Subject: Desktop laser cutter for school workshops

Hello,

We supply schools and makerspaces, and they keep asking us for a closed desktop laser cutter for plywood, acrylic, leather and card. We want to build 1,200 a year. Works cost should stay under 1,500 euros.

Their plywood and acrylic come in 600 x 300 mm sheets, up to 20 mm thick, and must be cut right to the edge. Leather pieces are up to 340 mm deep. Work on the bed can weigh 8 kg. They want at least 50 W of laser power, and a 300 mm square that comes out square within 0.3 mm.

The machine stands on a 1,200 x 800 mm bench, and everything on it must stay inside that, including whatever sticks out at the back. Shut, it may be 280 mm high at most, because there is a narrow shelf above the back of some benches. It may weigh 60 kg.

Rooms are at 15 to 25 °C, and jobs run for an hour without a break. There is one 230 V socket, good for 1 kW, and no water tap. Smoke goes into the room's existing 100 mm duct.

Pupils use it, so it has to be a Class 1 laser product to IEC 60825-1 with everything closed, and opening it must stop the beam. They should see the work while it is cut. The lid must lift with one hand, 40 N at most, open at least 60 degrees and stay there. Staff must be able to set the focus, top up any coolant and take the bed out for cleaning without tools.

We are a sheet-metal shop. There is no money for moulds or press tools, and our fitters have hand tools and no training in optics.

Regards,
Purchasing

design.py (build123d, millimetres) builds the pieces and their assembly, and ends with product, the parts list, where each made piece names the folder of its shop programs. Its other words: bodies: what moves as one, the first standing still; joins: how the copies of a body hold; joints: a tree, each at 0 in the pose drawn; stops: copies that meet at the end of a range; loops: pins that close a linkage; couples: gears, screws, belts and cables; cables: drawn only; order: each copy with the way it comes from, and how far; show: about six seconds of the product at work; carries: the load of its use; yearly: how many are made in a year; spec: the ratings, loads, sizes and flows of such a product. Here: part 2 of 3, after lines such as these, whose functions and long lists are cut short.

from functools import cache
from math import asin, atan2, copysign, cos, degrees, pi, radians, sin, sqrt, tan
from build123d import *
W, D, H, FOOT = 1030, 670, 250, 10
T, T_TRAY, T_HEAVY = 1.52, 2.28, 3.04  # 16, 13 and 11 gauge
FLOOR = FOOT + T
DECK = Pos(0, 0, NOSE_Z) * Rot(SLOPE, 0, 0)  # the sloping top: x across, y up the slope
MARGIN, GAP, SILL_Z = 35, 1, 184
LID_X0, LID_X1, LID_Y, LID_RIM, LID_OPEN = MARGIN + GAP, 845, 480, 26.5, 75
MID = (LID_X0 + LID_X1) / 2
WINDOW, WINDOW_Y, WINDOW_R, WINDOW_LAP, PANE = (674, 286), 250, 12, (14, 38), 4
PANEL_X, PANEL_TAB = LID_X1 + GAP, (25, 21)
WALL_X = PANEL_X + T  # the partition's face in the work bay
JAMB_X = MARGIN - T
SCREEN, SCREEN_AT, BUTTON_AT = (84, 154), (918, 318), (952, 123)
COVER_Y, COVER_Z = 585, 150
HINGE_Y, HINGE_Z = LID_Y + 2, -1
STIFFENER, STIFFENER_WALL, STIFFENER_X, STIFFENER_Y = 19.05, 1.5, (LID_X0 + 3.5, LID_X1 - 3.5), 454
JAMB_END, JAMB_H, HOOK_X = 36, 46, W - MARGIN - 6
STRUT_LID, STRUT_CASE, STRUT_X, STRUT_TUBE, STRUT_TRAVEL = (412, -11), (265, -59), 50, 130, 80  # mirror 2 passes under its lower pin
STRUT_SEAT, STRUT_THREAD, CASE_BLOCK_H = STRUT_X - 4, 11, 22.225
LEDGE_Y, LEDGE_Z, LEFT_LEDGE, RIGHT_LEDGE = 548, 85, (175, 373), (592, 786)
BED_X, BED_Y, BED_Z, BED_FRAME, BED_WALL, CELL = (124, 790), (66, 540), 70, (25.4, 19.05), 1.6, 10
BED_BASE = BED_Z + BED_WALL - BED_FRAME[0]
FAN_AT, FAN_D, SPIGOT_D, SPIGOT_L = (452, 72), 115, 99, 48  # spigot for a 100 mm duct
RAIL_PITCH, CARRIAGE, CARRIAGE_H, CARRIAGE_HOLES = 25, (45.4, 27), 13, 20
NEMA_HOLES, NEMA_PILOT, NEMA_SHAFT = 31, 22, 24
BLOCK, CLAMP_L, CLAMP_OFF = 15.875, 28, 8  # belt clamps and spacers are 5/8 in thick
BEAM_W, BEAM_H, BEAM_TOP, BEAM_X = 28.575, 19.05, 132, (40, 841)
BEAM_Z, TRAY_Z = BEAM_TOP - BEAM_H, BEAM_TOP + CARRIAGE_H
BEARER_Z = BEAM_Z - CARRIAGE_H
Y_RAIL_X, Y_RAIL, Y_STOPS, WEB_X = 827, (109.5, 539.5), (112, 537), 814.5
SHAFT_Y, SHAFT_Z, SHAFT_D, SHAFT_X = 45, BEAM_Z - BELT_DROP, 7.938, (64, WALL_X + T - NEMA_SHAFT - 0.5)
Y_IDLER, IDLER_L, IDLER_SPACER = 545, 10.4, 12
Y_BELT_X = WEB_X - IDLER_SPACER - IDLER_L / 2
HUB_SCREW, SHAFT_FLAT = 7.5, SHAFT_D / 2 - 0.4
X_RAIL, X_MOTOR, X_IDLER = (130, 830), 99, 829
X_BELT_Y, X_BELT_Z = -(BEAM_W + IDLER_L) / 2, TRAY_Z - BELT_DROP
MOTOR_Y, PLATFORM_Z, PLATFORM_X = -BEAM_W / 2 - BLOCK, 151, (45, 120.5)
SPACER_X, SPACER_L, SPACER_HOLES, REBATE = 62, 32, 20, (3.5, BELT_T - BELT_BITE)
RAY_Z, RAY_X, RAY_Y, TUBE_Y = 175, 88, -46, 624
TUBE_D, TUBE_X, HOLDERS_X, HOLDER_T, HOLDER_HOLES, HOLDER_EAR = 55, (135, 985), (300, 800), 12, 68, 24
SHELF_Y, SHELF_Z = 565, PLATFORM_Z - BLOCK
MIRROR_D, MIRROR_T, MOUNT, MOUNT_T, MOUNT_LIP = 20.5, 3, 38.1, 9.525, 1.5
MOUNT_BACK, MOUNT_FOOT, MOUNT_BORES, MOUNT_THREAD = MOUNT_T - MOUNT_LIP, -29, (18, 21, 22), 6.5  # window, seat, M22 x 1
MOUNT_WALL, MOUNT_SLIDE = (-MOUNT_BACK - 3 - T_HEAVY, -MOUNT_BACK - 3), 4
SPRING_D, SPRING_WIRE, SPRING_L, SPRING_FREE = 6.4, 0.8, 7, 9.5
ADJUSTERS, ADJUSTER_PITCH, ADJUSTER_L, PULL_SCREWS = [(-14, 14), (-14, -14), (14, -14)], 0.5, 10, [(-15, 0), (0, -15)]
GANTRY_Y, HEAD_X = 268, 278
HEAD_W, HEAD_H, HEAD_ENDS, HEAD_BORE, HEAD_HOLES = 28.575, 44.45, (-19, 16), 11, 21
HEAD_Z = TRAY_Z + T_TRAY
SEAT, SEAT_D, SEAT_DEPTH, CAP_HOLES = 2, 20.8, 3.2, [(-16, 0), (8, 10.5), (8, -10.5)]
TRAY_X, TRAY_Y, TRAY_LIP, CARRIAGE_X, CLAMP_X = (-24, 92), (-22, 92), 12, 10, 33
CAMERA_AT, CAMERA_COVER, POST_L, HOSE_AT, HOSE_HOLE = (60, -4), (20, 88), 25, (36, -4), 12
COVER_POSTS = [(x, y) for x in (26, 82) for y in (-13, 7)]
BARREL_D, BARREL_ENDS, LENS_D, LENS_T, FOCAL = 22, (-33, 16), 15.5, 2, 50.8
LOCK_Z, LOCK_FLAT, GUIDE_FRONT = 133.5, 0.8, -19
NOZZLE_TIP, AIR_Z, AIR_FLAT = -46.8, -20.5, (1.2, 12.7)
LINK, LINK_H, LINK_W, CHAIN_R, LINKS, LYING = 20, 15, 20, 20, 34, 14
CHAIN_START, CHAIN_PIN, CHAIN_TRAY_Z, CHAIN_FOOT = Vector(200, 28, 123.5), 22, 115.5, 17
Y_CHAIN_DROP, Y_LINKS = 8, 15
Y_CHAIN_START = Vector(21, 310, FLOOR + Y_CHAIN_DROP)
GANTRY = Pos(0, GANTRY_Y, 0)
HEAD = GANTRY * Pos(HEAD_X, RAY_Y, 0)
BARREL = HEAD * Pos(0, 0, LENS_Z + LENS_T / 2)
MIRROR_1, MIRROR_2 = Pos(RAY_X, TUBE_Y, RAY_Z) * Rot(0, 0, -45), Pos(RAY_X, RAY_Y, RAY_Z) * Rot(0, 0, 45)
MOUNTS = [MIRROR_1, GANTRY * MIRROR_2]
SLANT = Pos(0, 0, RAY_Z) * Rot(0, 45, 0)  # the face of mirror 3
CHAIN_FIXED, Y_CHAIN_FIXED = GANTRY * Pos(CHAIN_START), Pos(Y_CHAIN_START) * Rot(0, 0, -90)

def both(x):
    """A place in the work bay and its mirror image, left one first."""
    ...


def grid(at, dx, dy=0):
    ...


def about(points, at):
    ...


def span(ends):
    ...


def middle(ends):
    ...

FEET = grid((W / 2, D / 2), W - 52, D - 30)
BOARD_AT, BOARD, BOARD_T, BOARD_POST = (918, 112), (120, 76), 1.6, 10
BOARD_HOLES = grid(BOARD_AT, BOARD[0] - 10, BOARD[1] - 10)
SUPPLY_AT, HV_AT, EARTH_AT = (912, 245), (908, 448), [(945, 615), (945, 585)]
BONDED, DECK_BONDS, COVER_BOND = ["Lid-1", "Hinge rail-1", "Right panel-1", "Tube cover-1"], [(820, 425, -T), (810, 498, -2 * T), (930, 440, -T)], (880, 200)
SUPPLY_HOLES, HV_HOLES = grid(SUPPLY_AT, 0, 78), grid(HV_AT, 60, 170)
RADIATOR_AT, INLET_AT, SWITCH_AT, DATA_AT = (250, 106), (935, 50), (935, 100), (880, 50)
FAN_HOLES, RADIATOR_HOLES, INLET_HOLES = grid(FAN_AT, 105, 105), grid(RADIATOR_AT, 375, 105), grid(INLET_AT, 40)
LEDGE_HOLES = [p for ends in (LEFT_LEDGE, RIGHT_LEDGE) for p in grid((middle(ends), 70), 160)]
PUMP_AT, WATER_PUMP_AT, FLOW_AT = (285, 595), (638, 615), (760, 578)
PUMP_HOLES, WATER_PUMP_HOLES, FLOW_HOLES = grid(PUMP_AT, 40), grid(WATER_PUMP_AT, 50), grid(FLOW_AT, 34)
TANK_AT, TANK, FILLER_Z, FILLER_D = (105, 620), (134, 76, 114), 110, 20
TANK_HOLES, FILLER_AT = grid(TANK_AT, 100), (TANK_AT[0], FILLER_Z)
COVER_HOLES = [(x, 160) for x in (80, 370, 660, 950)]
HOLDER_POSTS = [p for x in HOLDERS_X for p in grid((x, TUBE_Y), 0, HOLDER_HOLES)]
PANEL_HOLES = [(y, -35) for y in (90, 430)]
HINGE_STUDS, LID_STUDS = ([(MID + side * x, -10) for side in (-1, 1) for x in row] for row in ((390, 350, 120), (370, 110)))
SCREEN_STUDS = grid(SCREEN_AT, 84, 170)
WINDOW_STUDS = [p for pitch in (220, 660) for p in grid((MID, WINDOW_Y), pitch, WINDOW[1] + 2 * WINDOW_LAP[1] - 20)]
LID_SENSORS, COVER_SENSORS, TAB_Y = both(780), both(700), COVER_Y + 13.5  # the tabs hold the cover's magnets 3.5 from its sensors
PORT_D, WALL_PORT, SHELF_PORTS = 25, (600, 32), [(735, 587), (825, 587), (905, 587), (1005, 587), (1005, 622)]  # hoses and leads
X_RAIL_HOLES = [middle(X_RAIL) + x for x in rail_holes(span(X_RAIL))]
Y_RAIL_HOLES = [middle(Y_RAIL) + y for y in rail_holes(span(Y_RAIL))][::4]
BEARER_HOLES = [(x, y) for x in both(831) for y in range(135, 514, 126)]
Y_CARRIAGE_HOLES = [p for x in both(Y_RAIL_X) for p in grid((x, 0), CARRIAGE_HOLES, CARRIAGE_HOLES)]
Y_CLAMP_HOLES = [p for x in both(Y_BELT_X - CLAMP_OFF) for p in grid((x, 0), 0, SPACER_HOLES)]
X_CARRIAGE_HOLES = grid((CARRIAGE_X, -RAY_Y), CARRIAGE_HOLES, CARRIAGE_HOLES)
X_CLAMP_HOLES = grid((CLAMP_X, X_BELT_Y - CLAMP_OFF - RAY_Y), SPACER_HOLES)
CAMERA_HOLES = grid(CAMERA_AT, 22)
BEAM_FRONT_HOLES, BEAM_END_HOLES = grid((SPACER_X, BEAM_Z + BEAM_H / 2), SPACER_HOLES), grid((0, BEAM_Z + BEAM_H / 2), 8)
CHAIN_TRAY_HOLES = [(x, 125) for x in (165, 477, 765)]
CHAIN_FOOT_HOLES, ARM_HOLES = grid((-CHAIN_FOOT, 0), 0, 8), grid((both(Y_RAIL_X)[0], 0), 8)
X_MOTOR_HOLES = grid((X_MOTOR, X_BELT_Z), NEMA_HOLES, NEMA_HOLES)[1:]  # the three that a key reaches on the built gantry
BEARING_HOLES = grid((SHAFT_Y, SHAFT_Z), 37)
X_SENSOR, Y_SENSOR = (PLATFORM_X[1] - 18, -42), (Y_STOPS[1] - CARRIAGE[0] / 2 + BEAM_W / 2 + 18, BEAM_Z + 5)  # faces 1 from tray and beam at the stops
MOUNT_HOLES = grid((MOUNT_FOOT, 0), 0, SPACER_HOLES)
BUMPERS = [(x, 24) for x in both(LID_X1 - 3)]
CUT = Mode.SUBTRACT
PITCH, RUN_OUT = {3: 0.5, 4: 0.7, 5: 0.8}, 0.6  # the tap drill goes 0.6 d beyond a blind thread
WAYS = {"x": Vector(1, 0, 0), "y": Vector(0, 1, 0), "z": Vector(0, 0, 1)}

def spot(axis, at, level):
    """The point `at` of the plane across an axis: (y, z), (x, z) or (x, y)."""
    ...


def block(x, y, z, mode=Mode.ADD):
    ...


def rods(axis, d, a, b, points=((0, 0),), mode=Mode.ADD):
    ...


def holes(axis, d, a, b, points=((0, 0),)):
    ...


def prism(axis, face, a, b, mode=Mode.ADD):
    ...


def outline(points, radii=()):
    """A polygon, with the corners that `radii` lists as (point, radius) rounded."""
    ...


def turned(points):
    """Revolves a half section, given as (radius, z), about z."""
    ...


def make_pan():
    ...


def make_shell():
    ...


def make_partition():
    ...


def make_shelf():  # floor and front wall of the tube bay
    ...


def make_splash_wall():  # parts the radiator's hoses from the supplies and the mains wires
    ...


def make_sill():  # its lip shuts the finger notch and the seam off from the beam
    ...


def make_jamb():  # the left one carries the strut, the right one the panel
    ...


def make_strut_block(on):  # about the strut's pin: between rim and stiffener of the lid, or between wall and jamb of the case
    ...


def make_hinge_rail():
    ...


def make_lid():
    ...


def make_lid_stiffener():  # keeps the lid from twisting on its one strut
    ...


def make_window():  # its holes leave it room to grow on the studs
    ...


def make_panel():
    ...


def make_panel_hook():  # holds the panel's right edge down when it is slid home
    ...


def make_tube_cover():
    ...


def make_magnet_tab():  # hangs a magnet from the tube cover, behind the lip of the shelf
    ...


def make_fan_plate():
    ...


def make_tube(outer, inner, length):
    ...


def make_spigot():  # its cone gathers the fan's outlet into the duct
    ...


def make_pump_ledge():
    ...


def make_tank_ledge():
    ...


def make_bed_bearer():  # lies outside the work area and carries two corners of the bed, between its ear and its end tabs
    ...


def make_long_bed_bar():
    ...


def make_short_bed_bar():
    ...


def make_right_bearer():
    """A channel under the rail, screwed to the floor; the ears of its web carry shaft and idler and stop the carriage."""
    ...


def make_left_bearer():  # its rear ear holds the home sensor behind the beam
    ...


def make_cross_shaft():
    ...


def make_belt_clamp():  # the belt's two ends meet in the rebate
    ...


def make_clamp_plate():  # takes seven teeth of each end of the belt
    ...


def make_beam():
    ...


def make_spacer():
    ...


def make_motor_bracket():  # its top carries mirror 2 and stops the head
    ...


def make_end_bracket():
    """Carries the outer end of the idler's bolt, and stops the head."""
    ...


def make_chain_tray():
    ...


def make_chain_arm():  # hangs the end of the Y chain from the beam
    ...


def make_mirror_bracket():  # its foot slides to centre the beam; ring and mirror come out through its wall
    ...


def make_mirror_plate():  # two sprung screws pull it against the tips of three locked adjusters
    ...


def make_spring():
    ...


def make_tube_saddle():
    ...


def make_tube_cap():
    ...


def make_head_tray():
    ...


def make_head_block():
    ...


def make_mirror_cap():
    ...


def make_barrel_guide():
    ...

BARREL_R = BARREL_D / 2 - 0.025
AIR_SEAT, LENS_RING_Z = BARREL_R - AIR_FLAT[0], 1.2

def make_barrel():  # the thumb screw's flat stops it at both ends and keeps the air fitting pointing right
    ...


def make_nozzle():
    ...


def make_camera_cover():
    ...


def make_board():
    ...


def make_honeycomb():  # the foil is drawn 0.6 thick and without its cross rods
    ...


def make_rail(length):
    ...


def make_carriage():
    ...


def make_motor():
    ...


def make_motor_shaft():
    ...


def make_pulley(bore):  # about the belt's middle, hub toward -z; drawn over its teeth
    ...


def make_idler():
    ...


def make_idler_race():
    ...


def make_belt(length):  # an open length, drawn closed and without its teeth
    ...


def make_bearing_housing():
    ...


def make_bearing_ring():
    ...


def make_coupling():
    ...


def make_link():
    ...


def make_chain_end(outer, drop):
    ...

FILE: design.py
def make_hinge_leaf(side):
    """A leaf of the piano hinge, about its pin: the case's (1) with the pin, or the lid's (-1)."""
    count = 21
    step = (LID_X1 - LID_X0) / count
    with BuildPart() as leaf:
        block((LID_X0, LID_X1), (side, 2 * side), (-20, -2.4))
        for i in range(side < 0, count, 2):
            ends = (LID_X0 + i * step + 0.1, LID_X0 + (i + 1) * step - 0.1)
            rods("x", 4, *ends)
            block(ends, (side, 2 * side), (-3, 0))
        rods("x", 1.9 if side > 0 else 2, LID_X0, LID_X1, mode=Mode.ADD if side > 0 else CUT)
        rods("y", 4, 2 * side, 10 * side, [(x, z - HINGE_Z) for x, z in (HINGE_STUDS if side > 0 else LID_STUDS)])
    return leaf.part

def strut_length(angle):
    pin = Vector(0, STRUT_LID[0] - HINGE_Y, STRUT_LID[1] - HINGE_Z).rotate(Axis.X, -angle)
    return (pin + Vector(0, HINGE_Y - STRUT_CASE[0], HINGE_Z - STRUT_CASE[1])).length


STROKE = strut_length(LID_OPEN) - strut_length(0)


def make_strut_tube():
    with BuildPart() as tube:
        rods("x", 13, -3.8, 3.8)
        block((-3.8, 3.8), (0, 21), (-4, 4))
        rods("y", 15, 20, STRUT_TUBE)
        holes("x", 6.1, -4, 4)
        holes("y", 12.1, STRUT_TUBE - 12 - STRUT_TRAVEL, STRUT_TUBE - 6)
        holes("y", 6.1, STRUT_TUBE - 6, STRUT_TUBE)
    return tube.part


def make_strut_rod():
    eye, piston = strut_length(0), STRUT_TUBE - 6 - STROKE
    with BuildPart() as rod:
        rods("x", 13, -3.8, 3.8, [(eye, 0)])
        rods("y", 6, piston, eye)
        rods("y", 12, piston - 6, piston)
        holes("x", 6.1, -4, 4, [(eye, 0)])
    return rod.part


WATER_IN, WATER_OUT = TUBE_X[1] - 35, TUBE_X[0] + 35  # in low at the anode, out high at the cathode
ANODE, CATHODE = TUBE_X[1] - 15, TUBE_X[0] + 15


def make_laser_tube():
    (a, b), r = TUBE_X, TUBE_D / 2
    with BuildPart() as tube:
        with BuildSketch():
            Polygon((a, 0), (a, 13), (a + 50, 13), (a + 70, r), (b - 70, r), (b - 50, 13), (b, 13), (b, 0), align=None)
            Polygon((a + 56, 11), (a + 71, r - 2), (b - 71, r - 2), (b - 56, 11), align=None, mode=CUT)
        revolve(axis=Axis.X)
        rods("y", 9, -26, 0, [(WATER_IN, -7)])
        rods("z", 9, 0, 28, [(WATER_OUT, 0)])
        rods("z", 4, 0, 24, [(ANODE, 0), (CATHODE, 0)])
    return tube.part


def make_fan():  # the controller switches it off when the lid is raised
    with BuildPart() as fan:
        with BuildSketch():
            RectangleRounded(119, 119, 5)
            Circle(FAN_D / 2, mode=CUT)
        extrude(amount=38)
        rods("z", 52, 0, 3)
        block((-58, 58), (-2.5, 2.5), (0, 3))
        block((-2.5, 2.5), (-58, 58), (0, 3))
        rods("z", 6, 3, 30)
        rods("z", 20, 15, 25)
        holes("z", 4.5, 0, 38, grid((0, 0), 105, 105))
    return fan.part


def make_fan_guard():  # its wires are drawn square
    with BuildPart() as guard:
        with BuildSketch():
            for r in range(57, 14, -7):
                Circle(r + 0.8)
                Circle(r - 0.8, mode=CUT)
            for angle in (45, 135):
                Rectangle(148, 2, rotation=angle)
            with Locations(*about(FAN_HOLES, FAN_AT)):
                Circle(4.25)
        extrude(amount=2)
        holes("z", 4.5, 0, 2, about(FAN_HOLES, FAN_AT))
    return guard.part


def make_fan_rotor():
    with BuildPart() as rotor:
        with PolarLocations(39.5, 7), Locations(Rot(42, 0, 0)):
            Box(30, 32, 1.5)
        rods("z", 112, -20, 20, mode=Mode.INTERSECT)
        rods("z", 58, -15, 15)
        holes("z", 6.1, -15, 10)
        holes("z", 20.2, -6.1, 4.1)
    return rotor.part


def make_unit(size, bores=(), d=4, deep=6):
    """A plain cased unit standing on z = 0, with holes in its underside."""
    with BuildPart() as unit:
        with BuildSketch():
            RectangleRounded(*size[:2], min(2, min(size) / 5))
        extrude(amount=size[2])
        if bores:
            holes("z", d, 0, deep, bores)
    return unit.part


def make_air_pump():
    with BuildPart() as pump:
        block((-28, 28), (-12, 12), (0, 8))
        rods("x", 38, -8, 32, [(0, 22)])
        rods("x", 30, -48, -8, [(0, 22)])
        for x in (-48, -34, -20):  # the plates of its diaphragm head
            with BuildSketch(Plane.YZ.offset(x)), Locations((0, 22)):
                RectangleRounded(34, 34, 6)
            extrude(amount=9)
        rods("x", 5, -58, -48, [(0, 22)])
        holes("z", 4, 0, 6, about(PUMP_HOLES, PUMP_AT))
    return pump.part


def make_water_pump():
    with BuildPart() as pump:
        add(make_unit((76, 80, 38), about(WATER_PUMP_HOLES, WATER_PUMP_AT)))
        rods("z", 8, 0, 22, grid((0, 0), 74, 78))
        block((-36, 36), (-38, 38), (8, 36), CUT)
        rods("x", 16, 38, 45, [(-30, 16)])
        rods("x", 9, 38, 54, [(-30, 16)])
        rods("z", 9, -14, 0)
        rods("x", 10, 38, 46, [(0, 30)])  # the bleed screw lets the tank flood the impeller
    return pump.part


def make_tank():
    (x, y), port = (size / 2 for size in TANK[:2]), [(0, FILLER_Z - FLOOR)]
    with BuildPart() as tank:
        add(make_unit(TANK, about(TANK_HOLES, TANK_AT)))
        block((2 - x, x - 2), (2 - y, y - 2), (8, TANK[2] - 2), CUT)
        rods("x", 9, x, x + 16, [(-28, 14), (-14, 14)])
        rods("y", FILLER_D + 6, y, y + 8, port)
        holes("y", FILLER_D, y - 2, y + 8, port)
    return tank.part


FILLER_Y, FILLER_H = D + 18, 32
FILLER_STUB = TANK_AT[1] + TANK[1] / 2 - FILLER_Y


def make_filler():  # stands outside the rear wall, so that the tank is filled with every cover on
    with BuildPart() as elbow:
        rods("y", FILLER_D, FILLER_STUB, 0)
        rods("z", FILLER_D + 4, -12, FILLER_H - 10)
        rods("z", FILLER_D, 0, FILLER_H)
        holes("y", FILLER_D - 6, FILLER_STUB, 0)
        holes("z", FILLER_D - 4, -9, FILLER_H)
    return elbow.part


def make_flow_switch():
    with BuildPart() as switch:
        add(make_unit((44, 20, 24), about(FLOW_HOLES, FLOW_AT)))
        rods("x", 9, -36, 36, [(0, 15)])
    return switch.part


def make_radiator():
    fans = [(x, 0) for x in (-120, 0, 120)]
    with BuildPart() as radiator:
        add(make_unit((396, 120, 27), about(RADIATOR_HOLES, RADIATOR_AT)))
        block((-180, 180), (-60, 60), (27, 52))
        holes("z", 112, 27, 52, fans)
        rods("z", 44, 27, 50, fans)
        rods("x", 9, 198, 214, [(-30, 14), (30, 14)])
    return radiator.part


def make_screen():
    with BuildPart() as screen:
        block((-48, 48), (-91, 91), (-2, 0))
        block((-46, 46), (-79, 79), (-18, 0))
        holes("z", 3.4, -2, 0, about(SCREEN_STUDS, SCREEN_AT))
    return screen.part


def make_button():
    with BuildPart() as button:
        turned([(0, 2.6), (7, 2.6), (7, 1.6), (8, 1.6), (8, 2.2), (9.5, 2.2), (11, 1), (11, 0), (9.5, 0), (9.5, -14), (7, -14), (7, -30), (0, -30)])
    return button.part


def make_inlet():
    with BuildPart() as inlet:
        block((-24, 24), (-17.5, 17.5), (0, 3))
        block((-13.6, 13.6), (-15.6, 15.6), (-20, 0))
        block((-12, 12), (-3, 13), (-14, 3), CUT)
        rods("z", 3, -14, 1, [(-7, 3), (0, 7), (7, 3)])
        holes("z", 3.4, 0, 3, about(INLET_HOLES, INLET_AT))
    return inlet.part


def make_snap_in(body, bezel, deep, rocker):
    with BuildPart() as unit:
        block((-bezel[0] / 2, bezel[0] / 2), (-bezel[1] / 2, bezel[1] / 2), (0, 2))
        block((-body[0] / 2, body[0] / 2), (-body[1] / 2, body[1] / 2), (-deep, 0))
        barb = body[0] / 2 + 0.5
        prism("y", outline([(-barb, -T), (barb, -T), (barb - 0.6, -6), (0.6 - barb, -6)]), -3, 3)
        if rocker:
            prism("y", outline([(-8.3, 2), (8.3, 2), (8.3, 5), (-8.3, 3)]), -5, 5)
        else:
            block((-6, 6), (-4, 4), (-12, 2), CUT)
    return unit.part


def make_turned(points):
    with BuildPart() as part:
        turned(points)
    return part.part


def make_stud(d):  # drawn without its weld flange
    return make_turned([(0, 0), (d / 2, 0), (d / 2, 8), (0, 8)])


def make_grommet(hole, t=T):
    r = hole / 2
    return make_turned([(r - 2, -1.5), (r + 2, -1.5), (r + 2, 0), (r, 0), (r, t), (r + 2, t), (r + 2, t + 1.5), (r - 2, t + 1.5)])

def make_o_ring(bore):  # cord 1.5, drawn round; its seat squeezes it to 1.2
    with BuildPart() as ring:
        Torus(bore / 2 + 0.75, 0.75)
    return ring.part


def make_thumb_screw(d, length, head, collar=0):
    with BuildPart() as screw:
        with BuildSketch(Plane.XY.offset(collar)):
            Circle(head / 2)
            with PolarLocations(head / 2 + 0.2, 16):
                Circle(0.5, mode=CUT)
        extrude(amount=3.5)
        rods("z", d, -length, 0)
        rods("z", 1.7 * d, 0, collar + 1)
    return screw.part


def make_nut(d, flats, high):
    with BuildPart() as nut:
        with BuildSketch():
            RegularPolygon(flats / 2, 6, major_radius=False)
            Circle(d / 2, mode=CUT)
        extrude(amount=high)
    return nut.part

@cache
def standard(name):
    """A catalogue fastener, by its name."""
    kind, size = name.split()
    d, length = (*map(float, size.lstrip("M").split("x")), 0)[:2]
    r = d / 2
    shank = [(r, 0), (r, 0.12 * d - length), (0.38 * d, -length), (0, -length)]
    if kind in ("ISO4032", "ISO4035"):
        return make_nut(d, {3: 5.5, 4: 7}[d], (0.8 if kind == "ISO4032" else 0.5) * d)
    if kind == "ROD":
        return make_turned([(0, 0), *shank])
    if kind == "ISO7089":
        return make_tube(7, 3.2, 0.5)
    if kind == "DIN6923":
        return make_nut(d, 7, 4.5) + make_tube(10, d, 1)
    if kind == "STANDOFF":
        return make_tube(4.2, d, length)
    if kind == "CLINCH":
        return make_turned([(r, -0.9), (2.7, -0.9), (2.7, 0), (3.95, 0), (3.95, 2), (r, 2)])
    if kind == "STUD":
        return make_turned([(0, 0), (r, 0), (r, length), (0, length)])
    head = {"ISO4762": [(0, d), (0.68 * d + 0.5, d), (0.75 * d + 0.5, 0.9 * d), (0.75 * d + 0.5, 0)],
            "ISO7380": [(0, 0.55 * d), (0.39 * d, 0.55 * d), (0.86 * d, 0.22 * d), (0.95 * d, 0.08 * d), (0.95 * d, 0)], "ISO4026": [(0, 0)]}[kind]
    with BuildPart() as screw:
        turned(head + shank)
        with BuildSketch(Plane.XY.offset(head[0][1])):
            RegularPolygon({"ISO4762": 0.4, "ISO7380": 0.32, "ISO4026": 0.25}[kind] * d, 6, major_radius=False)
        extrude(amount=-0.4 * d, mode=CUT)
    return screw.part


# ---- A chain's pivots lie on two straights and a half circle that rolls with its moving end
CHAINS = {"x": (CHAIN_FIXED, LINKS, HEAD_X + CHAIN_PIN - CHAIN_START.X, 1),  # fixed end, links, the moving end's place and its sense
          "y": (Y_CHAIN_FIXED, Y_LINKS, Y_CHAIN_START.Y + CHAIN_FOOT - GANTRY_Y, -1)}


@cache
def chain(axis, travel=0):
    """Each link's place and heading, with the axis moved by `travel`."""
    (fixed, links, reach, sense), r = CHAINS[axis], CHAIN_R

    def path(s, bend):
        turn = min(max(s - bend, 0) / r, pi)
        back = max(s - bend - pi * r, 0)
        return complex(min(s, bend) + r * sin(turn) - back, r * (1 - cos(turn)))

    bend = 0
    for _ in range(20):
        pins, s = [0j], 0
        for _ in range(links):
            for _ in range(12):
                s += LINK - abs(path(s, bend) - pins[-1])
            pins.append(path(s, bend))
        bend += (reach + sense * travel - pins[-1].real) / 2
    headings = [degrees(atan2(abs((q - p).imag), (q - p).real)) for p, q in zip(pins, pins[1:])]
    return [(fixed * Pos(p.real, 0, p.imag) * Rot(0, -h, 0), h) for p, h in zip(pins, headings)]


def rolling(axis, travel=0):
    """The links that move: their joints' names, their places, and their angles to the link before."""
    links = [(None, 0), *chain(axis, travel)]
    return [(f"{axis} link {n}", links[n][0], links[n][1] - links[n - 1][1]) for n in range(LYING + 1 if axis == "x" else 1, len(links))]


def facing(way, level, points, frame=Location()):
    """Places on the plane at `level` across an axis, with their z along `way` ("+x", "-z" ...)."""
    axis, sign = way[1], int(way[0] + "1")
    across = WAYS["y" if axis == "x" else "x"]
    return [frame * Plane(spot(axis, p, level), across, WAYS[axis] * sign).location for p in points]


def inboard(x, points, frame=Location()):
    """The same at x on the right of the work bay and at its mirror image on the left, facing inward."""
    return facing("+x", 2 * MID - x, points, frame) + facing("-x", x, points, frame)


def outboard(x, points):
    return [place * Rot(180, 0, 0) for place in inboard(x, points)]


def behind_mirrors(x, points):
    return [place for mount in MOUNTS for place in facing("-x", x, points, mount)]


def radial(place, level, radius):
    """A set screw of 4 mm that bears on a shaft at `radius`."""
    return place * Pos(radius + 4, 0, level) * Rot(0, 90, 0)


UPRIGHT = Rot(0, 0, 90)
X_DRIVE, = facing("+y", MOTOR_Y - T_HEAVY, [(X_MOTOR, X_BELT_Z)], GANTRY)
Y_DRIVE, = facing("-x", WALL_X + T, [(SHAFT_Y, SHAFT_Z)])
X_PULLEY, X_WHEEL = facing("+y", X_BELT_Y, [(X_MOTOR, X_BELT_Z), (X_IDLER, X_BELT_Z)], GANTRY)
Y_PULLEYS = outboard(Y_BELT_X, [(SHAFT_Y, SHAFT_Z)])
Y_WHEELS, BEARINGS = inboard(Y_BELT_X, [(Y_IDLER, SHAFT_Z)]), inboard(WEB_X, [(SHAFT_Y, SHAFT_Z)])
COUPLING, = facing("+x", SHAFT_X[1] - 9, [(SHAFT_Y, SHAFT_Z)])
CLAMPS = [HEAD * Pos(CLAMP_X, X_BELT_Y - RAY_Y, TRAY_Z)] + [GANTRY * Pos(x, 0, BEAM_Z) * Rot(0, 0, a) for x, a in zip(both(Y_BELT_X), (90, -90))]
STRUT_RISE = degrees(atan2(STRUT_LID[1] - STRUT_CASE[1], STRUT_LID[0] - STRUT_CASE[0]))
STRUT = DECK * Pos(STRUT_X, *STRUT_LID) * Rot(STRUT_RISE + 180, 0, 0)  # rod downward, which keeps its seal in oil
CHAIN_MOVING, Y_CHAIN_MOVING = (fixed * Pos(reach, 0, 2 * CHAIN_R) for fixed, _, reach, _ in CHAINS.values())
Y_CHAIN_HUNG = Y_CHAIN_MOVING * Rot(180, 0, 0)
CHAIN_DROPS = (CHAIN_START.Z - CHAIN_TRAY_Z, CHAIN_START.Z + 2 * CHAIN_R - HEAD_Z)
BED = Pos(middle(BED_X), middle(BED_Y), BED_BASE + BED_FRAME[0] / 2)
FAN, = facing("-y", D - T, [FAN_AT])
TUBE = Pos(0, TUBE_Y, RAY_Z)
BONDS = [DECK * Pos(p) * Rot(180, 0, 0) for p in DECK_BONDS] + facing("-y", D - T, [COVER_BOND])
EARTHS = facing("+z", FLOOR, EARTH_AT) + BONDS
LOCK_Y = LOCK_FLAT - BARREL_R
FILLER = Pos(FILLER_AT[0], FILLER_Y, FILLER_Z)

# Catalogue fasteners: what each is, and where its copies sit. Those of drives, gantry and head go in with threadlocker.
FIXINGS = {
    "Foot nut": ("CLINCH M4", facing("+z", FLOOR, FEET)),
    "Foot screw": ("ISO7380 M4x10", facing("-z", FOOT - 5, FEET)),
    "Board post": (f"STANDOFF M3x{BOARD_POST}", facing("+z", FOOT, BOARD_HOLES)),
    "Board screw": ("ISO7380 M3x6", facing("+z", FOOT + BOARD_POST + BOARD_T, BOARD_HOLES)),
    "Earth stud": ("STUD M4x12", facing("+z", FOOT, EARTH_AT)),
    "Earth nut": ("ISO4032 M4", [place * Pos(0, 0, 1) for place in EARTHS]),
    "Supply screw": ("ISO7380 M4x6", facing("-z", FOOT, HV_HOLES)),
    "Motor supply screw": ("ISO7380 M3x4", facing("-z", FOOT, SUPPLY_HOLES)),
    "Tank screw": ("ISO7380 M4x6", facing("-z", FOOT, TANK_HOLES)),
    "Bearer nut": ("CLINCH M4", facing("+z", FLOOR + T_HEAVY, BEARER_HOLES)),
    "Bearer screw": ("ISO7380 M4x8", facing("-z", FOOT, BEARER_HOLES)),
    "Radiator screw": ("ISO7380 M4x6", facing("+x", W, RADIATOR_HOLES)),
    "Inlet screw": ("ISO7380 M3x8", facing("+y", D + 3, INLET_HOLES)),
    "Inlet nut": ("ISO4032 M3", facing("-y", D - T, INLET_HOLES)),
    "Fan screw": ("ISO4762 M4x50", facing("+y", D + T, FAN_HOLES)),
    "Fan nut": ("ISO4032 M4", facing("-y", D - T - 40, FAN_HOLES)),
    "Ledge nut": ("CLINCH M4", facing("-y", D - 2 * T, LEDGE_HOLES)),
    "Ledge screw": ("ISO7380 M4x6", facing("+y", D, LEDGE_HOLES)),
    "Pump screw": ("ISO7380 M4x6", facing("-z", LEDGE_Z - T, PUMP_HOLES + WATER_PUMP_HOLES)),
    "Flow switch screw": ("ISO7380 M4x6", facing("+z", LEDGE_Z, FLOW_HOLES)),
    "Cover nut": ("CLINCH M4", facing("-y", D - 2 * T, COVER_HOLES)),
    "Cover screw": ("ISO7380 M4x6", facing("+y", D, COVER_HOLES)),
    "Shelf nut": ("CLINCH M4", facing("-z", SHELF_Z - T, HOLDER_POSTS) + facing("-z", SHELF_Z - T - RAY_Z, MOUNT_HOLES, MIRROR_1)),
    "Holder post": ("ROD M4x75", facing("+z", RAY_Z + HOLDER_EAR + 7, HOLDER_POSTS)),
    "Post nut": ("ISO4032 M4", facing("+z", SHELF_Z, HOLDER_POSTS)),
    "Height nut": ("ISO4032 M4", facing("+z", RAY_Z - HOLDER_EAR - 3.2, HOLDER_POSTS)),
    "Holder nut": ("ISO4032 M4", facing("+z", RAY_Z + HOLDER_EAR, HOLDER_POSTS)),
    "Panel nut": ("CLINCH M4", facing("+x", WALL_X + T, PANEL_HOLES, DECK)),
    "Panel screw": ("ISO7380 M4x6", facing("-x", PANEL_X, PANEL_HOLES, DECK)),
    "Screen nut": ("ISO4032 M3", facing("-z", -T - 2, SCREEN_STUDS, DECK)),
    "Window nut": ("DIN6923 M4", facing("-z", -T - PANE, WINDOW_STUDS, DECK)),
    "Case hinge nut": ("ISO4032 M4", facing("+y", HINGE_Y + 2 + T, HINGE_STUDS, DECK)),
    "Lid hinge nut": ("ISO4032 M4", facing("-y", LID_Y - T, LID_STUDS, DECK)),
    "Y rail screw": ("ISO4762 M3x8", facing("+z", BEARER_Z + 3.5, [(x, y) for x in both(Y_RAIL_X) for y in Y_RAIL_HOLES])),
    "Bearing nut": ("CLINCH M4", outboard(WEB_X + T_HEAVY, BEARING_HOLES)),
    "Bearing screw": ("ISO7380 M4x10", inboard(WEB_X - 4, BEARING_HOLES)),
    "Y motor screw": ("ISO4762 M3x5", facing("-x", WALL_X, grid((SHAFT_Y, SHAFT_Z), NEMA_HOLES, NEMA_HOLES))),
    "Y idler bolt": ("ISO4762 M4x30", inboard(Y_BELT_X - IDLER_L / 2, [(Y_IDLER, SHAFT_Z)])),
    "Y idler nut": ("ISO4032 M4", outboard(WEB_X + T_HEAVY, [(Y_IDLER, SHAFT_Z)])),
    "Y sensor screw": ("ISO7380 M3x12", facing("-x", 2 * MID - WEB_X - T_HEAVY - 8, [Y_SENSOR])),
    "Shaft set screw": ("ISO4026 M3x4", [radial(p, -HUB_SCREW, SHAFT_FLAT) for p in Y_PULLEYS] + [radial(p, 9.7, SHAFT_D / 2) for p in BEARINGS]
                        + [radial(COUPLING, 4.5, SHAFT_FLAT), radial(COUPLING, 19, 2)]),
    "X pulley set screw": ("ISO4026 M3x4", [radial(X_PULLEY, -HUB_SCREW, 2)]),
    "X rail screw": ("ISO4762 M3x10", facing("+z", BEAM_TOP + 3.5, [(x, 0) for x in X_RAIL_HOLES], GANTRY)),
    "Beam screw": ("ISO4762 M3x22", facing("+z", BEAM_TOP, Y_CARRIAGE_HOLES, GANTRY)),
    "Y clamp screw": ("ISO4762 M3x40", facing("+z", BEAM_TOP, Y_CLAMP_HOLES, GANTRY)),
    "X motor screw": ("ISO4762 M3x6", facing("+y", MOTOR_Y, X_MOTOR_HOLES, GANTRY)),
    "Bracket screw": ("ISO4762 M4x25", facing("-y", MOTOR_Y - T_HEAVY, BEAM_FRONT_HOLES, GANTRY)),
    "End screw": ("ISO7380 M3x8", facing("+x", BEAM_X[1] + T_TRAY, BEAM_END_HOLES, GANTRY)),
    "X idler bolt": ("ISO7380 M4x20", facing("-y", -BEAM_W / 2 - IDLER_L - T_TRAY, [(X_IDLER, X_BELT_Z)], GANTRY)),
    "X sensor screw": ("ISO7380 M3x12", facing("+z", PLATFORM_Z + 8, [X_SENSOR], GANTRY)),
    "Chain tray screw": ("ISO7380 M3x6", facing("+y", BEAM_W / 2 + T, CHAIN_TRAY_HOLES, GANTRY)),
    "Fixed end screw": ("ISO7380 M3x8", facing("+z", 2.5 - CHAIN_DROPS[0], CHAIN_FOOT_HOLES, CHAIN_FIXED)),
    "Fixed end nut": ("ISO4032 M3", facing("-z", -T - CHAIN_DROPS[0], CHAIN_FOOT_HOLES, CHAIN_FIXED)),
    "Moving end screw": ("ISO7380 M3x8", facing("+z", 2.5 - CHAIN_DROPS[1], CHAIN_FOOT_HOLES, CHAIN_MOVING)),
    "Moving end nut": ("ISO4032 M3", facing("-z", -T_TRAY - CHAIN_DROPS[1], CHAIN_FOOT_HOLES, CHAIN_MOVING)),
    "Floor end screw": ("ISO7380 M3x8", facing("+z", 2.5 - Y_CHAIN_DROP, CHAIN_FOOT_HOLES, Y_CHAIN_FIXED)),
    "Floor end nut": ("ISO4032 M3", facing("-z", -T - Y_CHAIN_DROP, CHAIN_FOOT_HOLES, Y_CHAIN_FIXED)),
    "Hung end screw": ("ISO7380 M3x10", facing("+z", 2.5 - Y_CHAIN_DROP, CHAIN_FOOT_HOLES, Y_CHAIN_HUNG)),
    "Hung end nut": ("ISO4032 M3", facing("-z", -T_HEAVY - Y_CHAIN_DROP, CHAIN_FOOT_HOLES, Y_CHAIN_HUNG)),
    "Arm screw": ("ISO7380 M3x8", facing("+z", BEAM_TOP + T_HEAVY, ARM_HOLES, GANTRY)),
    "Pull screw": ("ISO7380 M3x20", behind_mirrors(MOUNT_WALL[0] - SPRING_L, PULL_SCREWS)),
    "Lock nut": (f"ISO4035 M4x{ADJUSTER_PITCH}", behind_mirrors(MOUNT_WALL[0], ADJUSTERS)),
    "Mirror 1 screw": ("ISO7380 M4x25", facing("+z", PLATFORM_Z + T_HEAVY - RAY_Z, MOUNT_HOLES, MOUNTS[0])),
    "Mirror 2 nut": ("CLINCH M4", facing("-z", PLATFORM_Z - T_HEAVY - RAY_Z, MOUNT_HOLES, MOUNTS[1])),
    "Mirror 2 screw": ("ISO7380 M4x10", facing("+z", PLATFORM_Z + T_HEAVY - RAY_Z, MOUNT_HOLES, MOUNTS[1])),
    "Tray washer": ("ISO7089 M3", facing("+z", HEAD_Z, X_CARRIAGE_HOLES, HEAD)),
    "Tray screw": ("ISO7380 M3x6", facing("+z", HEAD_Z + 0.5, X_CARRIAGE_HOLES, HEAD)),
    "X clamp screw": ("ISO7380 M3x22", facing("+z", HEAD_Z, X_CLAMP_HOLES, HEAD)),
    "Head screw": ("ISO4762 M3x25", facing("-z", TRAY_Z - BLOCK, grid((0, 0), HEAD_HOLES, HEAD_HOLES), HEAD)),
    "Camera post": (f"STANDOFF M3x{POST_L}", facing("+z", TRAY_Z, COVER_POSTS, HEAD)),
    "Camera screw": ("ISO7380 M3x6", facing("-z", TRAY_Z, CAMERA_HOLES, HEAD)),
    "Camera cover screw": ("ISO7380 M3x6", facing("+z", TRAY_Z + POST_L + T, COVER_POSTS, HEAD)),
}


def fitted(name):
    kind, places = FIXINGS[name]
    return [place * standard(kind) for place in places]


def copies(piece, places):
    return [place * piece for place in places]


if __name__ == "__main__":
    assembly = Compound(children=[
        Location() * make_pan(),  # Pan-1
        Location() * make_shell(),  # Shell-1
        Location() * make_partition(),  # Partition-1
        Location() * make_shelf(),  # Tube shelf-1
        Location() * make_splash_wall(),  # Splash wall-1
        Location() * make_sill(),  # Sill-1
        *copies(make_jamb(), [DECK * Pos(JAMB_X, 0), DECK * Pos(W - MARGIN - 10, LID_Y) * Rot(0, 0, 180)]),  # Jamb
        DECK * make_hinge_rail(),  # Hinge rail-1
        *copies(make_bed_bearer(), [Pos(middle(BED_X), middle(BED_Y)) * Rot(0, 0, a) * Pos(-span(BED_X) / 2 - GAP - T, 0) for a in (0, 180)]),  # Bed bearer
        Location() * make_left_bearer(),  # Left bearer-1
        Location() * make_right_bearer(),  # Right bearer-1
        *copies(make_turned([(2.2, FOOT), (13, FOOT), (11.5, 0), (5, 0), (5, FOOT - 5), (2.2, FOOT - 5)]), [Pos(p) for p in FEET]),  # Foot
        DECK * make_lid(),  # Lid-1
        DECK * Pos(0, STIFFENER_Y, -T - STIFFENER / 2) * make_lid_stiffener(),  # Lid stiffener-1
        DECK * Pos(0, *STRUT_LID) * make_strut_block("lid"),  # Lid block-1
        DECK * Pos(0, *STRUT_CASE) * make_strut_block("case"),  # Case block-1
        DECK * Pos(MID, WINDOW_Y, -T) * make_window(),  # Window-1
        *copies(make_turned([(0, 0), (2.75, 0), (2.75, 0.8), (2, 0.8), (2, 10), (0, 10)]), facing("-z", -T, WINDOW_STUDS, DECK)),  # Window stud

        DECK * Pos(0, HINGE_Y, HINGE_Z) * make_hinge_leaf(1),  # Case leaf-1
        DECK * Pos(0, HINGE_Y, HINGE_Z) * make_hinge_leaf(-1),  # Lid leaf-1
        STRUT * make_strut_tube(),  # Strut tube-1
        STRUT * make_strut_rod(),  # Strut rod-1

        *copies(make_turned([(0, 11), (5, 11), (5, 8), (3, 8), (3, 0), (2.5, 0), (2.5, -9.5), (0, -9.5)]),
                facing("+x", STRUT_SEAT, [STRUT_CASE, STRUT_LID], DECK)),  # Strut pin
        *copies(make_turned([(0, 0), (5, 0), (4.2, -3), (0, -3)]), facing("-z", SILL_Z, BUMPERS)),  # Bumper
        *copies(make_unit((25, 8, 3)), facing("+y", T, [(x, SILL_Z + 7) for x in LID_SENSORS]) + facing("-y", TAB_Y, [(x, H - 9) for x in COVER_SENSORS])),  # Magnet
        *copies(make_unit((28, 14, 8)), [Pos(x, 15, SILL_Z) for x in LID_SENSORS]),  # Lid sensor
        DECK * make_panel(),  # Right panel-1
        *copies(make_panel_hook(), [DECK * Pos(HOOK_X, y) for y in (JAMB_END, LID_Y)]),  # Panel hook
        DECK * Pos(*SCREEN_AT, -T) * make_screen(),  # Touchscreen-1
        *copies(make_stud(3), facing("-z", -T, SCREEN_STUDS, DECK)),  # Screen stud
        DECK * Pos(BUTTON_AT) * make_button(),  # Button-1
        DECK * Pos(*BUTTON_AT, -T - 3) * make_nut(19, 22, 3),  # Button nut-1
        Location() * make_tube_cover(),  # Tube cover-1
        *copies(make_magnet_tab(), [Pos(x, 0) for x in COVER_SENSORS]),  # Magnet tab
        *copies(make_unit((28, 14, 8)), facing("-z", H - 2 * T, [(x, COVER_Y) for x in COVER_SENSORS])),  # Cover sensor
        facing("+y", D, [FAN_AT])[0] * make_fan_plate(),  # Fan plate-1
        facing("-y", D + T + SPIGOT_L, [FAN_AT])[0] * make_spigot(),  # Spigot-1
        FAN * make_fan(),  # Exhaust fan-1
        FAN * Pos(0, 0, 21) * make_fan_rotor(),  # Fan rotor-1
        FAN * Pos(0, 0, 38) * make_fan_guard(),  # Fan guard-1
        Location() * make_pump_ledge(),  # Pump ledge-1
        Location() * make_tank_ledge(),  # Tank ledge-1
        Pos(*PUMP_AT, LEDGE_Z) * make_air_pump(),  # Air pump-1
        Pos(*WATER_PUMP_AT, LEDGE_Z) * make_water_pump(),  # Water pump-1
        Pos(*TANK_AT, FLOOR) * make_tank(),  # Water tank-1
        FILLER * make_filler(),  # Filler-1
        FILLER * Pos(0, 0, FILLER_H) * make_turned([(0, 0), (10, 0), (10, -8), (13, -8), (13, 3), (0, 3)]),  # Filler cap-1
        facing("-z", LEDGE_Z - T, [FLOW_AT])[0] * make_flow_switch(),  # Flow switch-1
        facing("-x", W - T, [RADIATOR_AT])[0] * make_radiator(),  # Radiator-1
        Pos(*HV_AT, FLOOR) * make_unit((91, 207, 144), about(HV_HOLES, HV_AT)),  # Laser supply-1
        Pos(*SUPPLY_AT, FLOOR) * make_unit((97, 159, 30), about(SUPPLY_HOLES, SUPPLY_AT), 3, 3),  # Motor supply-1
        Pos(*BOARD_AT, FOOT + BOARD_POST) * make_board(),  # Motion board-1
        facing("+y", D, [INLET_AT])[0] * make_inlet(),  # Mains inlet-1
        facing("+y", D, [SWITCH_AT])[0] * make_snap_in((19, 12.7), (21, 15), 17, True),  # Mains switch-1
        facing("+y", D, [DATA_AT])[0] * make_snap_in((14.8, 16.8), (18, 20), 28, False),  # Network socket-1
        *copies(make_stud(4), BONDS),  # Bonding stud
        *copies(make_tube(10, 4.3, 1), EARTHS),  # Earth lug
        *copies(make_grommet(PORT_D), facing("+x", WALL_X, [WALL_PORT]) + facing("+z", SHELF_Z - T, SHELF_PORTS)),  # Grommet
        facing("-y", SHELF_Y, [(MID, 215)])[0] * make_unit((600, 10, 2.5)),  # Light strip-1
        BED * Pos(0, 0, BED_WALL - BED_FRAME[0] / 2) * make_honeycomb(),  # Honeycomb-1
        *copies(make_long_bed_bar(), [BED * Rot(0, 0, a) * Pos(0, -span(BED_Y) / 2) * Rot(-90, 0, 0) for a in (0, 180)]),  # Long bed bar
        *copies(make_short_bed_bar(), [BED * Rot(0, 0, a) * Pos(0, -span(BED_X) / 2) * Rot(-90, 0, 0) for a in (90, 270)]),  # Short bed bar
        TUBE * make_laser_tube(),  # Laser tube-1
        TUBE * Pos(ANODE, 0, 13) * make_turned([(2.05, 0), (8, 0), (8, 20), (5, 27), (3, 27), (3, 11), (2.05, 11)]),  # Anode boot-1
        *copies(make_tube_saddle(), [TUBE * Pos(x, 0) for x in HOLDERS_X]),  # Tube saddle
        *copies(make_tube_cap(), [TUBE * Pos(x, 0) for x in HOLDERS_X]),  # Tube cap
        *copies(make_tube(TUBE_D + 4.6, TUBE_D + 0.06, HOLDER_T), [TUBE * Pos(x - HOLDER_T / 2, 0) * Rot(0, 90, 0) for x in HOLDERS_X]),  # Tube liner
        *copies(make_spacer(), [MIRROR_1 * Pos(MOUNT_FOOT, 0, SHELF_Z - RAY_Z) * UPRIGHT, *facing("-y", -BEAM_W / 2, [(SPACER_X, BEAM_Z + BEAM_H / 2)], GANTRY)]),  # Spacer block
        *copies(make_mirror_bracket(), MOUNTS),  # Mirror bracket
        *copies(make_mirror_plate(), MOUNTS),  # Mirror plate
        *copies(make_turned([(0, 0), (MIRROR_D / 2, 0), (MIRROR_D / 2, MIRROR_T), (0, MIRROR_T)]), [m * Rot(0, -90, 0) for m in MOUNTS] + [HEAD * SLANT]),  # Mirror
        *copies(make_tube(22, 17, 4), behind_mirrors(-MIRROR_T, [(0, 0)])),  # Retaining ring
        *copies(make_spring(), behind_mirrors(MOUNT_WALL[0], PULL_SCREWS)),  # Mirror spring
        *copies(make_thumb_screw(4, ADJUSTER_L, 10), behind_mirrors(-MOUNT_BACK - ADJUSTER_L, ADJUSTERS)),  # Adjuster
        *copies(make_rail(span(Y_RAIL)), [Pos(x, middle(Y_RAIL), BEARER_Z) * UPRIGHT for x in both(Y_RAIL_X)]),  # Y rail
        *copies(make_carriage(), [GANTRY * Pos(x, 0, BEARER_Z) * UPRIGHT for x in both(Y_RAIL_X)]),  # Y carriage
        *copies(make_motor(), [X_DRIVE, Y_DRIVE]),  # Motor
        *copies(make_motor_shaft(), [X_DRIVE, Y_DRIVE]),  # Motor shaft
        Pos(0, SHAFT_Y, SHAFT_Z) * make_cross_shaft(),  # Cross shaft-1
        COUPLING * make_coupling(),  # Coupling-1
        *copies(make_bearing_housing(), BEARINGS),  # Bearing housing
        *copies(make_bearing_ring(), BEARINGS),  # Bearing ring
        *copies(make_pulley(8), Y_PULLEYS),  # Y pulley
        X_PULLEY * make_pulley(5),  # X pulley-1
        *copies(make_idler(), [X_WHEEL, *Y_WHEELS]),  # Idler
        *copies(make_idler_race(), [X_WHEEL, *Y_WHEELS]),  # Idler race
        *copies(make_tube(8, 4.2, IDLER_SPACER), inboard(WEB_X, [(Y_IDLER, SHAFT_Z)])),  # Idler spacer
        *copies(make_belt(Y_IDLER - SHAFT_Y), inboard(Y_BELT_X, [((Y_IDLER + SHAFT_Y) / 2, SHAFT_Z)])),  # Y belt
        facing("+y", X_BELT_Y, [((X_MOTOR + X_IDLER) / 2, X_BELT_Z)], GANTRY)[0] * make_belt(X_IDLER - X_MOTOR),  # X belt-1
        *copies(make_belt_clamp(), CLAMPS),  # Belt clamp
        *copies(make_clamp_plate(), [c * Pos(0, 0, -BLOCK) for c in CLAMPS]),  # Clamp plate
        *copies(make_unit((26, 8, 8), [(-4, 0)], 3.2, 8), [GANTRY * Pos(*X_SENSOR, PLATFORM_Z) * Pos(4, 0),
                facing("-x", 2 * MID - WEB_X - T_HEAVY, [Y_SENSOR])[0] * Rot(0, 0, 180) * Pos(4, 0)]),  # Home sensor
        GANTRY * make_beam(),  # Beam-1
        GANTRY * Pos(middle(X_RAIL), 0, BEAM_TOP) * make_rail(span(X_RAIL)),  # X rail-1
        HEAD * Pos(CARRIAGE_X, -RAY_Y, BEAM_TOP) * make_carriage(),  # X carriage-1
        GANTRY * make_motor_bracket(),  # Motor bracket-1
        GANTRY * make_end_bracket(),  # End bracket-1
        GANTRY * make_chain_tray(),  # Chain tray-1
        CHAIN_FIXED * make_chain_end(False, CHAIN_DROPS[0]),  # Fixed chain end-1
        CHAIN_MOVING * make_chain_end(True, CHAIN_DROPS[1]),  # Moving chain end-1
        *copies(make_link(), [place for place, _ in chain("x")]),  # Chain link
        GANTRY * make_chain_arm(),  # Chain arm-1
        Y_CHAIN_FIXED * make_chain_end(False, Y_CHAIN_DROP),  # Floor chain end-1
        Y_CHAIN_HUNG * make_chain_end(True, Y_CHAIN_DROP),  # Hung chain end-1
        *copies(make_link(), [place for place, _ in chain("y")]),  # Y chain link
        HEAD * make_head_tray(),  # Head tray-1
        HEAD * make_head_block(),  # Head block-1
        HEAD * SLANT * Pos(0, 0, MIRROR_T) * make_mirror_cap(),  # Mirror cap-1
        HEAD * SLANT * Pos(0, 0, (SEAT - SEAT_DEPTH) / 2) * make_o_ring(17),  # Mirror O-ring-1
        *copies(make_thumb_screw(3, 8, 7, 5), facing("+z", MIRROR_T + T_HEAVY, CAP_HOLES, HEAD * SLANT)),  # Head adjuster
        HEAD * make_barrel_guide(),  # Barrel guide-1
        facing("-y", LOCK_Y - 12, [(0, LOCK_Z)], HEAD)[0] * make_thumb_screw(4, 12, 12),  # Focus screw-1
        BARREL * make_barrel(),  # Lens barrel-1
        BARREL * make_turned([(0, 0), (LENS_D / 2, 0), (LENS_D / 2, -LENS_T), (0, -LENS_T)]),  # Lens-1
        BARREL * Pos(0, 0, LENS_RING_Z / 2) * make_o_ring(12),  # Lens O-ring-1
        BARREL * Pos(0, 0, LENS_RING_Z) * make_tube(17, 12, 4),  # Lens ring-1
        BARREL * make_nozzle(),  # Nozzle-1
        facing("+x", AIR_SEAT, [(0, AIR_Z)], BARREL)[0] * make_turned([(1.2, -4), (2.5, -4), (2.5, 0), (5, 0), (5, 14), (3, 14), (3, 3), (1.2, 3)]),  # Air fitting-1
        HEAD * Pos(*CAMERA_AT, HEAD_Z) * make_unit((30, 28, 16), about(CAMERA_HOLES, CAMERA_AT), 3, 5),  # Camera-1
        HEAD * Pos(*HOSE_AT, TRAY_Z) * make_grommet(HOSE_HOLE, T_TRAY),  # Hose grommet-1
        HEAD * make_camera_cover(),  # Camera cover-1
        *fitted("Foot nut"),  # Foot nut
        *fitted("Foot screw"),  # Foot screw
        *fitted("Board post"),  # Board post
        *fitted("Board screw"),  # Board screw
        *fitted("Earth stud"),  # Earth stud
        *fitted("Earth nut"),  # Earth nut
        *fitted("Supply screw"),  # Supply screw
        *fitted("Motor supply screw"),  # Motor supply screw
        *fitted("Tank screw"),  # Tank screw
        *fitted("Bearer nut"),  # Bearer nut
        *fitted("Bearer screw"),  # Bearer screw
        *fitted("Radiator screw"),  # Radiator screw
        *fitted("Inlet screw"),  # Inlet screw
        *fitted("Inlet nut"),  # Inlet nut
        *fitted("Fan screw"),  # Fan screw
        *fitted("Fan nut"),  # Fan nut
        *fitted("Ledge nut"),  # Ledge nut
        *fitted("Ledge screw"),  # Ledge screw
        *fitted("Pump screw"),  # Pump screw
        *fitted("Flow switch screw"),  # Flow switch screw
        *fitted("Cover nut"),  # Cover nut
        *fitted("Cover screw"),  # Cover screw
        *fitted("Shelf nut"),  # Shelf nut
        *fitted("Holder post"),  # Holder post
        *fitted("Post nut"),  # Post nut
        *fitted("Height nut"),  # Height nut
        *fitted("Holder nut"),  # Holder nut
        *fitted("Panel nut"),  # Panel nut
        *fitted("Panel screw"),  # Panel screw
        *fitted("Screen nut"),  # Screen nut
        *fitted("Window nut"),  # Window nut
        *fitted("Case hinge nut"),  # Case hinge nut
        *fitted("Lid hinge nut"),  # Lid hinge nut
        *fitted("Y rail screw"),  # Y rail screw
        *fitted("Bearing nut"),  # Bearing nut
        *fitted("Bearing screw"),  # Bearing screw
        *fitted("Y motor screw"),  # Y motor screw
        *fitted("Y idler bolt"),  # Y idler bolt
        *fitted("Y idler nut"),  # Y idler nut
        *fitted("Y sensor screw"),  # Y sensor screw
        *fitted("Shaft set screw"),  # Shaft set screw
        *fitted("X pulley set screw"),  # X pulley set screw
        *fitted("X rail screw"),  # X rail screw
        *fitted("Beam screw"),  # Beam screw
        *fitted("Y clamp screw"),  # Y clamp screw
        *fitted("X motor screw"),  # X motor screw
        *fitted("Bracket screw"),  # Bracket screw
        *fitted("End screw"),  # End screw
        *fitted("X idler bolt"),  # X idler bolt
        *fitted("X sensor screw"),  # X sensor screw
        *fitted("Chain tray screw"),  # Chain tray screw
        *fitted("Fixed end nut"),  # Fixed end nut
        *fitted("Fixed end screw"),  # Fixed end screw
        *fitted("Moving end nut"),  # Moving end nut
        *fitted("Moving end screw"),  # Moving end screw
        *fitted("Floor end screw"),  # Floor end screw
        *fitted("Floor end nut"),  # Floor end nut
        *fitted("Hung end screw"),  # Hung end screw
        *fitted("Hung end nut"),  # Hung end nut
        *fitted("Arm screw"),  # Arm screw
        *fitted("Pull screw"),  # Pull screw
        *fitted("Lock nut"),  # Lock nut
        *fitted("Mirror 1 screw"),  # Mirror 1 screw
        *fitted("Mirror 2 nut"),  # Mirror 2 nut
        *fitted("Mirror 2 screw"),  # Mirror 2 screw
        *fitted("Tray washer"),  # Tray washer
        *fitted("Tray screw"),  # Tray screw
        *fitted("X clamp screw"),  # X clamp screw
        *fitted("Head screw"),  # Head screw
        *fitted("Camera post"),  # Camera post
        *fitted("Camera screw"),  # Camera screw
        *fitted("Camera cover screw"),  # Camera cover screw
    ])


# ---- Product
CASE_PAINT, INSIDE_PAINT, BLACK_ANODISED, GOLD_ANODISED = "#4a4948 paint", "#26262a paint", "#1c1c1e anodised", "#d4b54a anodised"
STEEL, BAR, SHEET_ALU = "steel DC01", "aluminium 6061-T6", "aluminium 5052-H32"
MADE = [
    (STEEL, CASE_PAINT, ["Pan", "Shell", "Lid", "Right panel", "Tube cover", "Magnet tab", "Fan plate", "Spigot", "Camera cover"]),
    (STEEL, INSIDE_PAINT, ["Partition", "Tube shelf", "Splash wall", "Sill", "Jamb", "Hinge rail", "Bed bearer", "Left bearer", "Right bearer",
                           "Pump ledge", "Tank ledge", "Motor bracket", "Mirror bracket", "Chain tray", "Chain arm", "Panel hook"]),
    ("mild steel S235", INSIDE_PAINT, ["Lid stiffener", "Lid block", "Case block"]),
    (STEEL, "zinc steel", ["Clamp plate"]),
    (BAR, BLACK_ANODISED, ["Beam", "Spacer block", "Belt clamp", "Mirror plate", "Barrel guide"]),
    (BAR, GOLD_ANODISED, ["Head block", "Lens barrel", "Nozzle"]),
    (SHEET_ALU, GOLD_ANODISED, ["Mirror cap"]),
    (SHEET_ALU, BLACK_ANODISED, ["Head tray"]),
    (SHEET_ALU, "aluminium", ["End bracket"]),
    ("aluminium 6063-T6", "aluminium", ["Long bed bar", "Short bed bar"]),
    ("hardened shaft steel", "steel", ["Cross shaft"]),
    ("stainless steel 304", "stainless steel", ["Mirror spring"]),
    ("acetal (POM)", "black plastic", ["Tube saddle", "Tube cap"]),
    ("acrylic", "clear", ["Window"]),
    ("FR4", "green plastic", ["Motion board"]),
]


def thread(d, pitch, a, b, male=False):
    return {"male": male, "d": d, "pitch": pitch, "from": list(a), "to": list(b)}


def bought(name, material, finish=None, grams=None, *threads):
    unit = {"bought": name, "material": material, "finish": finish, "grams": grams, "threads": list(threads)}
    return {key: value for key, value in unit.items() if value}

def tapped(d, points, a, b):
    return [thread(d, PITCH[d], (*p, a), (*p, b)) for p in points]


def cross_tapped(levels, a, b):
    return [thread(3, 0.5, (a, 0, z), (b, 0, z)) for z in levels]


def hinge_studs(points, side):
    return [thread(4, 0.7, (x, 2 * side, z - HINGE_Z), (x, 10 * side, z - HINGE_Z), True) for x, z in points]


CARRIAGE_THREADS = tapped(3, grid((0, 0), CARRIAGE_HOLES, CARRIAGE_HOLES), CARRIAGE_H, CARRIAGE_H - 4)
HINGE, MOTOR = "piano hinge 809 x 20 x 1, supplied with pressed-in M4 studs", "stepper motor NEMA 17, 24 V 1.2 A, 0.3 Nm, shaft 5 x 24"
GAS_STRUT = "stop-and-stay gas strut 150 N with 100 N of friction, 6/15, stroke 80, 226 between its eyes"
X_GUIDE, Y_GUIDE, BEARING = "linear guide MGN12H x 700", "linear guide MGN12H x 430", "two-bolt flange ball bearing, 5/16 in bore"
IDLER, EXHAUST = "GT2 idler on ball bearings, bore 4", "axial fan 120 x 38, 24 V 24 W, 340 m3/h"
CHAIN = f"cable chain 15 x 20 outside, R{CHAIN_R}"

BOUGHT = {
    "Foot": bought("rubber foot 26 x 10 for M4", "rubber", "black rubber"),
    "Case leaf": bought(HINGE, "stainless steel 304", "#77777a paint", None, *hinge_studs(HINGE_STUDS, 1)),
    "Lid leaf": bought(HINGE, "stainless steel 304", "#77777a paint", None, *hinge_studs(LID_STUDS, -1)),
    "Strut tube": bought(GAS_STRUT, "steel", "black paint", 90),
    "Strut rod": bought(GAS_STRUT, "steel", "chrome"),
    "Strut pin": bought("low-head shoulder screw 6 x 8, M5", "steel", "blackened steel", None, thread(5, 0.8, (0, 0, 0), (0, 0, -9.5), True)),
    "Bumper": {"bought": "FOOT 10x3"},
    "Magnet": bought("coded magnet 25 x 8 x 3, self-adhesive", "steel"),
    **{name: bought("coded magnetic safety switch, self-adhesive, 24 V 0.5 A, off at 8 mm", "ABS", "black plastic", 6)
       for name in ("Lid sensor", "Cover sensor")},  # two each, on separate circuits; the board puts one of the cover's in series with each of the lid's
    "Touchscreen": bought("7 inch touchscreen computer, 24 V 8 W", "glass", "#d8ecee plastic", 380),
    "Screen stud": bought("weld stud M3x8", "steel", None, None, thread(3, 0.5, (0, 0, 0), (0, 0, 8), True)),
    "Window stud": bought("weld stud M4x10", "steel", None, None, thread(4, 0.7, (0, 0, 1.5), (0, 0, 10), True)),
